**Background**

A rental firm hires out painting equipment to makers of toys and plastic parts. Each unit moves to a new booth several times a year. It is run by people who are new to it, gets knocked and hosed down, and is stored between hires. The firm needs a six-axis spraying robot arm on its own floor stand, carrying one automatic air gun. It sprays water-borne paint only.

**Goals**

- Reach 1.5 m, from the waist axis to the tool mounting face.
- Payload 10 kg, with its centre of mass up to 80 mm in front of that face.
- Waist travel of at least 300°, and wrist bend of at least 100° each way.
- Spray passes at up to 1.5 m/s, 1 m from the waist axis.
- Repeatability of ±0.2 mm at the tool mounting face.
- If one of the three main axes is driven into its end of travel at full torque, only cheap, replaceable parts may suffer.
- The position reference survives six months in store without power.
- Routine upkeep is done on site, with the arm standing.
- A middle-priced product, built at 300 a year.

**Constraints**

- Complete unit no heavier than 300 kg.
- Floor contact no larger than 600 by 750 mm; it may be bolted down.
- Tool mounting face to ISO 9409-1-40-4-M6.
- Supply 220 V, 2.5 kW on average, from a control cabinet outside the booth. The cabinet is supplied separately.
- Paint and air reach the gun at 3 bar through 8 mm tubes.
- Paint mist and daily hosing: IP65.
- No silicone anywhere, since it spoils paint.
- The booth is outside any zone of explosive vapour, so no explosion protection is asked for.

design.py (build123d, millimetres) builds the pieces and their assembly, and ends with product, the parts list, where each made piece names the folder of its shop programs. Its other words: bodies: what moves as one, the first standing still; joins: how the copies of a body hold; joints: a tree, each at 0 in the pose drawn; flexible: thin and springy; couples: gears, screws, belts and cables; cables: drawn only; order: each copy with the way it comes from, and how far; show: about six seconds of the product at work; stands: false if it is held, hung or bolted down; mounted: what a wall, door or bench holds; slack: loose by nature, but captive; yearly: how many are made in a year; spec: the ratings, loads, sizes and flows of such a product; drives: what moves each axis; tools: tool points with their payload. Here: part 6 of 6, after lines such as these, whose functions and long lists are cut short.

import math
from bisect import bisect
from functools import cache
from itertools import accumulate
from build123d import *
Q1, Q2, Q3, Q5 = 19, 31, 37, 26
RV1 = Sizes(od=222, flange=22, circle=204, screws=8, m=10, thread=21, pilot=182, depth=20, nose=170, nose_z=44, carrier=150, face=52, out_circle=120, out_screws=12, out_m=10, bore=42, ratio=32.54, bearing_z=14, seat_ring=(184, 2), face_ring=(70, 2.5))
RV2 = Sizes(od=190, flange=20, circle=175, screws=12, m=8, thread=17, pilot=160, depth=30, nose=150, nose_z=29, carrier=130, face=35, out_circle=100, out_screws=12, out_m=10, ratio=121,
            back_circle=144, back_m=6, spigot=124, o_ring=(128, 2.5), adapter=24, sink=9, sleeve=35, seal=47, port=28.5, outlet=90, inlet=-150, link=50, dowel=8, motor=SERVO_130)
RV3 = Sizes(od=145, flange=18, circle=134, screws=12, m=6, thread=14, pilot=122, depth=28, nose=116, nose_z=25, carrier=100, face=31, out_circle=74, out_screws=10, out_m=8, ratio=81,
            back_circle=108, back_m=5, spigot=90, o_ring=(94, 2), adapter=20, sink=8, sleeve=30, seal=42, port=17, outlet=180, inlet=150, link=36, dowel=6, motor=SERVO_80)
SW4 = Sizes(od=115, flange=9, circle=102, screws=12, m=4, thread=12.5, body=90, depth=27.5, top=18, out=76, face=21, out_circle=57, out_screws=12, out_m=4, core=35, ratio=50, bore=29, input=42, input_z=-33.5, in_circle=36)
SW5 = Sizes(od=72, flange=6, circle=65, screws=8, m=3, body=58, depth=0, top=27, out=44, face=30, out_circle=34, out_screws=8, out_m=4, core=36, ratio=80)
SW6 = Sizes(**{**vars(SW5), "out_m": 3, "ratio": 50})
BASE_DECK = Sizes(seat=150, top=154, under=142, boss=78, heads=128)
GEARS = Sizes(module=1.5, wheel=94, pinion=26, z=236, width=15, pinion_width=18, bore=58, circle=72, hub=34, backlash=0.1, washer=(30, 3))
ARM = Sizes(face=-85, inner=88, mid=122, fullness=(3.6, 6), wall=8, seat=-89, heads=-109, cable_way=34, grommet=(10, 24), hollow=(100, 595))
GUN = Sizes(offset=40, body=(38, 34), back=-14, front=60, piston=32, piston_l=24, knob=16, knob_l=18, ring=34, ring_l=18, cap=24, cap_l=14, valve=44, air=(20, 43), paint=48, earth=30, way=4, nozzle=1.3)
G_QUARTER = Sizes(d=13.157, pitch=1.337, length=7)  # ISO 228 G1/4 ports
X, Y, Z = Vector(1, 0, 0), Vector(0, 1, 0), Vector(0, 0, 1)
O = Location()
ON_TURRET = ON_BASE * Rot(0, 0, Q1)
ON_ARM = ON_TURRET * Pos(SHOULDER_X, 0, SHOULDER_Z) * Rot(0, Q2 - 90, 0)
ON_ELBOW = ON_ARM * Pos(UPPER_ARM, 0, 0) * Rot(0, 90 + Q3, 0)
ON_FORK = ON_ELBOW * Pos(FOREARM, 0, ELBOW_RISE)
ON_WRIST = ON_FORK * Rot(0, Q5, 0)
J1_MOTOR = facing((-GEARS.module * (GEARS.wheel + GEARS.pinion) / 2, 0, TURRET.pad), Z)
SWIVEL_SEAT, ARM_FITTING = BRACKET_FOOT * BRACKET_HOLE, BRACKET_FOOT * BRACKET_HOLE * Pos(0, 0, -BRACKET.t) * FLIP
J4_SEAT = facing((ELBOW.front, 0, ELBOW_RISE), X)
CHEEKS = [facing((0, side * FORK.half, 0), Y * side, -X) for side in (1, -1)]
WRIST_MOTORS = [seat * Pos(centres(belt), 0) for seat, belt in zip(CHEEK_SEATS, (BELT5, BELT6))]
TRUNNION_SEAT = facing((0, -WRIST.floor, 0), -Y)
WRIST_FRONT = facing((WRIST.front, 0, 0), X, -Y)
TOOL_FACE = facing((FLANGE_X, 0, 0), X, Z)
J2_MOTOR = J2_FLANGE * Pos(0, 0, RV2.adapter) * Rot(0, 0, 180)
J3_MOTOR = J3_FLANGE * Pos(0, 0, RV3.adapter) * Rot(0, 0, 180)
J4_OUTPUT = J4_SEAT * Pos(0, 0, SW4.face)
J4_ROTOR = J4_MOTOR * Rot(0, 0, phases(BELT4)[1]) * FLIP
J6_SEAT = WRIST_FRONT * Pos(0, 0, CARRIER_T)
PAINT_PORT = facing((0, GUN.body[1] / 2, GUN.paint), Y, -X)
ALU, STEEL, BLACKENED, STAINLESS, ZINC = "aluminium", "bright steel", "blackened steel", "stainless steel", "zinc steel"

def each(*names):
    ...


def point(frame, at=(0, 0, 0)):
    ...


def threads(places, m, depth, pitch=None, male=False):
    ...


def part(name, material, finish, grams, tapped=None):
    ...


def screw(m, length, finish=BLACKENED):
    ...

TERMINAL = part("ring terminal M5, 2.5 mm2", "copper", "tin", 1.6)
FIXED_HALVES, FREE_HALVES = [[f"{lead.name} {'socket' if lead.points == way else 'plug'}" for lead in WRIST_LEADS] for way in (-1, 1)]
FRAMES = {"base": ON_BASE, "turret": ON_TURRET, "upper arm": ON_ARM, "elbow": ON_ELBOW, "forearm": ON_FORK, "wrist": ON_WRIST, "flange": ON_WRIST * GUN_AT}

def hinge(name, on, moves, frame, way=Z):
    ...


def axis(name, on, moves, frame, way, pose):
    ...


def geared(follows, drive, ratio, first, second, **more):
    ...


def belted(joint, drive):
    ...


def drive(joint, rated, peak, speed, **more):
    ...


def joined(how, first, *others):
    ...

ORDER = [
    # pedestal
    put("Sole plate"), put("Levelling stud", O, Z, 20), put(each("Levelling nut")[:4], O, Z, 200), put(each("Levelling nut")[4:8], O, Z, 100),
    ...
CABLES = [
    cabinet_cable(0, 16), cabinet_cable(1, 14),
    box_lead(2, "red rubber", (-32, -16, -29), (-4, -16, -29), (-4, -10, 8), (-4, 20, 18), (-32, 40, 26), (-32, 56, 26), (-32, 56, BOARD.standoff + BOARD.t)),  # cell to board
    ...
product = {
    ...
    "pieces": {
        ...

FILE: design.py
        "Gun fitting": part("tube fitting G1/4 for 8 mm tube, stainless", "stainless steel", STAINLESS, 18, threads([O], G_QUARTER.d, G_QUARTER.length, G_QUARTER.pitch, male=True)),
        "Gun earth terminal": TERMINAL,
        "Gun earth screw": screw(5, 8, STAINLESS),
    },
    "bodies": {
        "base": each(
            "Sole plate", "Levelling stud", "Levelling nut", "Side rail", "End rail", "Cross rail", "Deck plate", "Column", "Top plate", "Base", "Foot dowel",
            "Foot washer", "Foot bolt", "Box gasket", "Connector box", "Box screw", "Power socket", "Power plug", "Signal socket", "Signal plug", "Socket screw",
            "Board standoff", "Battery board", "Board screw", "Battery holder", "Encoder battery", "Battery cap", "Earth terminal", "Earth screw", "J1 stop pin",
            "J1 stop buffer", "J1 reducer carrier", "J1 carrier O-ring", "J1 carrier screw", "J1 cable sleeve", "J1 lower bearing outer ring", "Stud sleeve",
            "Grip spacer, thread lock", "Base cable grip", "Base grip screw", "J1 drain plug", "J1 sleeve bush"),
        "turret": each(
            "J1 reducer case", "J1 case O-ring", "J1 case screw", "J1 upper bearing outer ring", "J1 lip seal", "Turret", "J1 motor", "J1 motor screw", "J1 grease plug",
            "J1 stop lug", "Hood gasket", "Hood seal", "Hood", "Hood screw", "Turret conduit fitting", "J2 reducer case", "J2 case screw", "J2 O-ring", "J2 motor flange",
            "J2 lip seal", "J2 flange screw", "J2 motor", "J2 motor screw", "J2 gasket", "J2 cover", "J2 cover screw", "J2 stop pin", "J2 stop buffer",
            "Harness clip", "Harness clip screw", "J2 inlet plug", "J1 V-ring", "Skirt plug, thread lock"),
        "J1 centre gear": each(
            "J1 reducer input", "J1 lower bearing inner ring", "J1 upper bearing inner ring", "Centre gear", "Centre gear screw, thread lock"),
        "J1 rotor": each(
            "J1 motor rotor", "J1 key", "Pinion", "Pinion washer", "Pinion screw, thread lock"),
        "upper arm": each(
            "J2 reducer carrier", "J2 carrier screw", "J2 grease plug", "Upper arm", "Guide clip", "Hose clip", "Clip screw", "J3 reducer carrier", "J3 carrier screw",
            "J3 grease plug", "J2 carrier dowel", "J2 load ring", "J3 carrier dowel", "J3 load ring", "Conduit bracket", "Bracket screw, thread lock", "Arm conduit fitting",
            "Swivel stub", "Arm grommet", "Arm earth terminal", "Arm earth screw", "Hose earth terminal", "Hose earth screw"),
        "conduit swivel": each("Swivel nose"),
        "J2 rotor": each(
            "J2 reducer input gear", "J2 motor rotor", "J2 key", "J2 sealing ring", "J2 input screw, thread lock"),
        "elbow": each(
            "Elbow housing", "J3 reducer case", "J3 case screw", "J3 O-ring", "J3 motor flange", "J3 lip seal", "J3 flange screw", "J3 motor", "J3 motor screw",
            "J3 gasket", "J3 cover", "J3 cover screw", "J3 stop pin", "J3 stop buffer", "Elbow conduit fitting", "Rear gasket", "Rear cover", "Rear cover screw",
            "J4 reducer case", "J4 case screw", "J4 tube bearing outer ring", "J4 motor", "J4 motor plate", "J4 motor screw", "J4 plate screw", "J4 belt",
            "J3 inlet extension", "J3 inlet grommet", "J3 inlet plug", "Elbow earth terminal", "Elbow earth screw", "Elbow cable grip", "Elbow grip screw", "Top gasket", "Top cover", "Top cover screw", "J4 guard tube"),
        "J3 rotor": each(
            "J3 reducer input gear", "J3 motor rotor", "J3 key", "J3 sealing ring", "J3 input screw, thread lock"),
        "forearm": each(
            "J4 reducer output", "J4 flange", "J4 output screw", "J4 cable sleeve", "Sleeve circlip", "Forearm tube", "Forearm screw", "Wrist fork", "Fork screw",
            "Wrist motor plate", "Belt gasket", "Belt cover", "Belt cover screw", "J5 reducer case", "J5 case screw", "J5 motor", "J5 motor screw", "J5 plate screw",
            "J5 belt", "Bearing cap", "Bearing cap screw", "J5 support bearing outer ring", "J6 motor", "J6 motor screw", "J6 plate screw", "J6 belt",
            "J4 sleeve bearing inner ring", "Forearm dowel", "Fork dowel", "Socket bulkhead", *FIXED_HALVES, *FREE_HALVES, "Trunnion seal"),
        "J4 input": each(
            "J4 reducer input", "J4 drive tube", "J4 tube screw, thread lock", "J4 tube bearing inner ring", "J4 driven pulley", "J4 driven pulley screw, thread lock",
            "J4 sleeve bearing outer ring"),
        "J4 rotor": each(
            "J4 motor rotor", "J4 motor pulley", "J4 motor pulley screw, thread lock"),
        "wrist": each(
            "J5 reducer output", "J5 output screw", "Wrist housing", "Trunnion", "Trunnion screw", "J5 support bearing inner ring", "Cross shaft bearing outer ring",
            "J6 shaft bearing outer ring", "J6 bearing carrier", "J6 reducer case", "J6 case screw", "Wrist nose", "Nose screw, thread lock", "J5 reducer seal",
            "Flange seal", "Wrist grease plug", "Cross shaft seal", "J6 shaft seal"),
        "J5 input": each(
            "J5 reducer input", "J5 driven pulley", "J5 driven pulley screw, thread lock"),
        "J5 rotor": each(
            "J5 motor rotor", "J5 motor pulley", "J5 motor pulley screw, thread lock"),
        "J6 rotor": each(
            "J6 motor rotor", "J6 motor pulley", "J6 motor pulley screw, thread lock"),
        "cross shaft": each(
            "J6 driven pulley", "J6 driven pulley screw, thread lock", "Cross shaft", "Cross shaft bearing inner ring", "Cross shaft mitre gear",
            "Cross shaft gear screw, thread lock"),
        "J6 input": each(
            "J6 shaft", "J6 shaft bearing inner ring", "J6 shaft mitre gear", "J6 shaft gear screw, thread lock", "J6 wave generator", "Generator washer",
            "Generator screw, thread lock"),
        "flange": each(
            "J6 reducer output", "Tool flange", "Tool flange screw", "Tool dowel", "Gun adapter", "Adapter screw", "Gun extension", "Extension screw", "Gun rod",
            "Rod screw", "Spray gun", "Gun fitting", "Gun earth terminal", "Gun earth screw"),
    },
    "joins": [
        *joined("weld", "Deck plate", "Side rail", "End rail", "Cross rail", "Column"), *joined("weld", "Column", "Top plate"),  # MIG fillet welds
        *[[rail, other, "weld"] for rail in each("Side rail") for other in each("End rail", "Cross rail")],
        *[[f"Side rail-{k}", f"Stud sleeve-{s}", "weld"] for k, s in ((1, 2), (1, 3), (2, 1), (2, 4))],
        *joined("press", "Base", "J1 cable sleeve", "J1 stop pin", "Foot dowel"),  # this sleeve and the J1 stop lug also have retaining compound; the stop pins have none, so that they can be drawn
        *joined("press", "Turret", "J1 lip seal", "J1 V-ring", "J1 stop lug", "J2 stop pin"),
        *joined("press", "J1 reducer input", "J1 lower bearing inner ring", "J1 upper bearing inner ring"),
        *[join for j in ("J1", "J2", "J3") for join in joined("glue", f"{j} stop pin", f"{j} stop buffer")],
        *joined("press", "J2 motor flange", "J2 lip seal"), *joined("press", "J3 motor flange", "J3 lip seal"),
        *joined("press", "Elbow housing", "J3 stop pin", "J4 tube bearing outer ring"), *joined("press", "J4 drive tube", "J4 tube bearing inner ring"), *joined("press", "J4 flange", "J4 cable sleeve"),
        *joined("press", "Bearing cap", "J5 support bearing outer ring"), *joined("press", "Trunnion", "J5 support bearing inner ring", "Cross shaft bearing outer ring", "Cross shaft seal"),
        *joined("press", "J6 bearing carrier", "J6 shaft bearing outer ring", "J6 shaft seal"), *joined("press", "Cross shaft", "Cross shaft bearing inner ring"), *joined("press", "J6 shaft", "J6 shaft bearing inner ring"),
        *joined("press", "Tool flange", "Tool dowel"), *joined("press", "J4 flange", "Forearm dowel"), *joined("press", "Wrist fork", "Fork dowel"),
        *[join for j in ("J2", "J3") for join in joined("press", f"{j} reducer carrier", f"{j} carrier dowel")],
        *joined("press", "J1 cable sleeve", "J1 sleeve bush"), *joined("press", "Upper arm", "Arm grommet"), *joined("press", "Elbow housing", "J4 guard tube", "J3 inlet grommet"),
        *joined("press", "J4 drive tube", "J4 sleeve bearing outer ring"), *joined("press", "J4 cable sleeve", "J4 sleeve bearing inner ring"),
        *joined("press", "Wrist housing", "J5 reducer seal"), *joined("press", "Bearing cap", "Trunnion seal"), *joined("press", "Wrist nose", "Flange seal"),
        *joined("press", "Forearm tube", "Socket bulkhead"), *joined("press", "Socket bulkhead", *FIXED_HALVES),
        *[[fixed, free, "press"] for fixed, free in zip(each(*FIXED_HALVES), each(*FREE_HALVES))],
        *joined("glue", "Hood", "Hood seal"),
        *joined("press", "Power socket", "Power plug"), *joined("press", "Signal socket", "Signal plug"),  # plugged in by hand and locked by the housings' levers, which are not drawn
    ],
    "joints": [
        axis("J1", "base", "turret", ON_TURRET * Pos(0, 0, BASE_DECK.seat), Z, Q1),
        axis("J2", "turret", "upper arm", ON_ARM * Pos(0, ARM.seat, 0), Y, Q2),
        axis("J3", "upper arm", "elbow", ON_ELBOW * Pos(0, ARM.seat, 0), Y, Q3),
        axis("J4", "elbow", "forearm", ON_ELBOW * J4_OUTPUT, Z, 0),
        axis("J5", "forearm", "wrist", ON_WRIST, Y, Q5),
        axis("J6", "wrist", "flange", ON_WRIST * J6_SEAT * Pos(0, 0, SW6.face), Z, 0),  # with the gun's hoses on, a program keeps J4 and J6 within one turn together
        hinge("J1 centre gear", "turret", "J1 centre gear", ON_TURRET * Pos(0, 0, GEARS.z)),
        hinge("J1 rotor", "turret", "J1 rotor", ON_TURRET * J1_MOTOR),
        hinge("J2 rotor", "turret", "J2 rotor", ON_TURRET * J2_MOTOR),
        hinge("J3 rotor", "elbow", "J3 rotor", ON_ELBOW * J3_MOTOR),
        hinge("J4 input", "elbow", "J4 input", ON_ELBOW * J4_SEAT),
        hinge("J4 rotor", "elbow", "J4 rotor", ON_ELBOW * J4_ROTOR),
        hinge("J5 input", "forearm", "J5 input", ON_FORK * CHEEKS[0]),
        hinge("J5 rotor", "forearm", "J5 rotor", ON_FORK * WRIST_MOTORS[0]),
        hinge("J6 input", "wrist", "J6 input", ON_WRIST * WRIST_FRONT),
        hinge("cross shaft", "wrist", "cross shaft", ON_WRIST * TRUNNION_SEAT),
        hinge("J6 rotor", "forearm", "J6 rotor", ON_FORK * WRIST_MOTORS[1]),
        {**hinge("conduit swivel", "upper arm", "conduit swivel", ON_ARM * SWIVEL_SEAT), "slack": True},  # lets the conduit's end turn, so that J2 bends the conduit and does not twist it
    ],
    "couples": [
        geared("J1 centre gear", "J1", RV1.ratio, "J1 reducer input", "J1 reducer carrier", unit=True),
        geared("J1 rotor", "J1 centre gear", -GEARS.wheel / GEARS.pinion, "Pinion", "Centre gear"),
        geared("J2 rotor", "J2", RV2.ratio, "J2 reducer input gear", "J2 reducer carrier", unit=True),
        geared("J3 rotor", "J3", -RV3.ratio, "J3 reducer input gear", "J3 reducer carrier", unit=True),
        geared("J4 input", "J4", -SW4.ratio, "J4 reducer input", "J4 reducer output", unit=True), belted("J4", "J4 input"),
        geared("J5 input", "J5", -SW5.ratio, "J5 reducer input", "J5 reducer output", unit=True), belted("J5", "J5 input"),
        geared("J6 input", "J6", -SW6.ratio, "J6 wave generator", "J6 reducer output", unit=True),
        geared("cross shaft", "J6 input", -1, "Cross shaft mitre gear", "J6 shaft mitre gear"), belted("J6", "cross shaft"),
    ],
    "drives": [drive("J1", 490, 1225, 125), drive("J2", 600, 1500, 125), drive("J3", 155, 412, 250), drive("J4", 29, 88, 375), drive("J5", 22, 43, 300), drive("J6", 11, 33, 450, **{"with": "J5"})],
    "tools": [{"on": "Tool flange-1", "at": point(ON_WRIST * TOOL_FACE), "payload_kg": 10}],
    "cables": CABLES,
    "order": ORDER,
    "show": [
        {"move": {"J1": -25, "J2": 8, "J3": -14, "J5": 6}, "seconds": 0.8},
        {"move": {"J1": 20}, "seconds": 1.2},
        {"move": {"J2": 18, "J3": -32, "J5": 14, "J6": 90}, "seconds": 0.6},
        {"move": {"J1": -25}, "seconds": 1.2},
        {"move": {"J2": -8, "J3": -6, "J4": 30, "J5": -104, "J6": 0}, "seconds": 1},
        {"move": {"J1": 10, "J4": -30}, "seconds": 0.9},
        {"move": {"J1": 0, "J2": 0, "J3": 0, "J4": 0, "J5": 0}, "seconds": 0.9},
    ],
    "stands": False,
    "mounted": ["Sole plate-1"],
    "spec": {"grams": 253000, "volts": 220, "watts": 2500, "mates": [["Tool flange-1", "PCD 40"]],
             "flows": [{"of": "paint", "bar": 3, "in": point(FRAMES["flange"] * PAINT_PORT, (0, 0, 15)), "out": point(FRAMES["flange"], (0, 0, GUN.front + GUN.ring_l + 6)), "bore": 1}]},
}
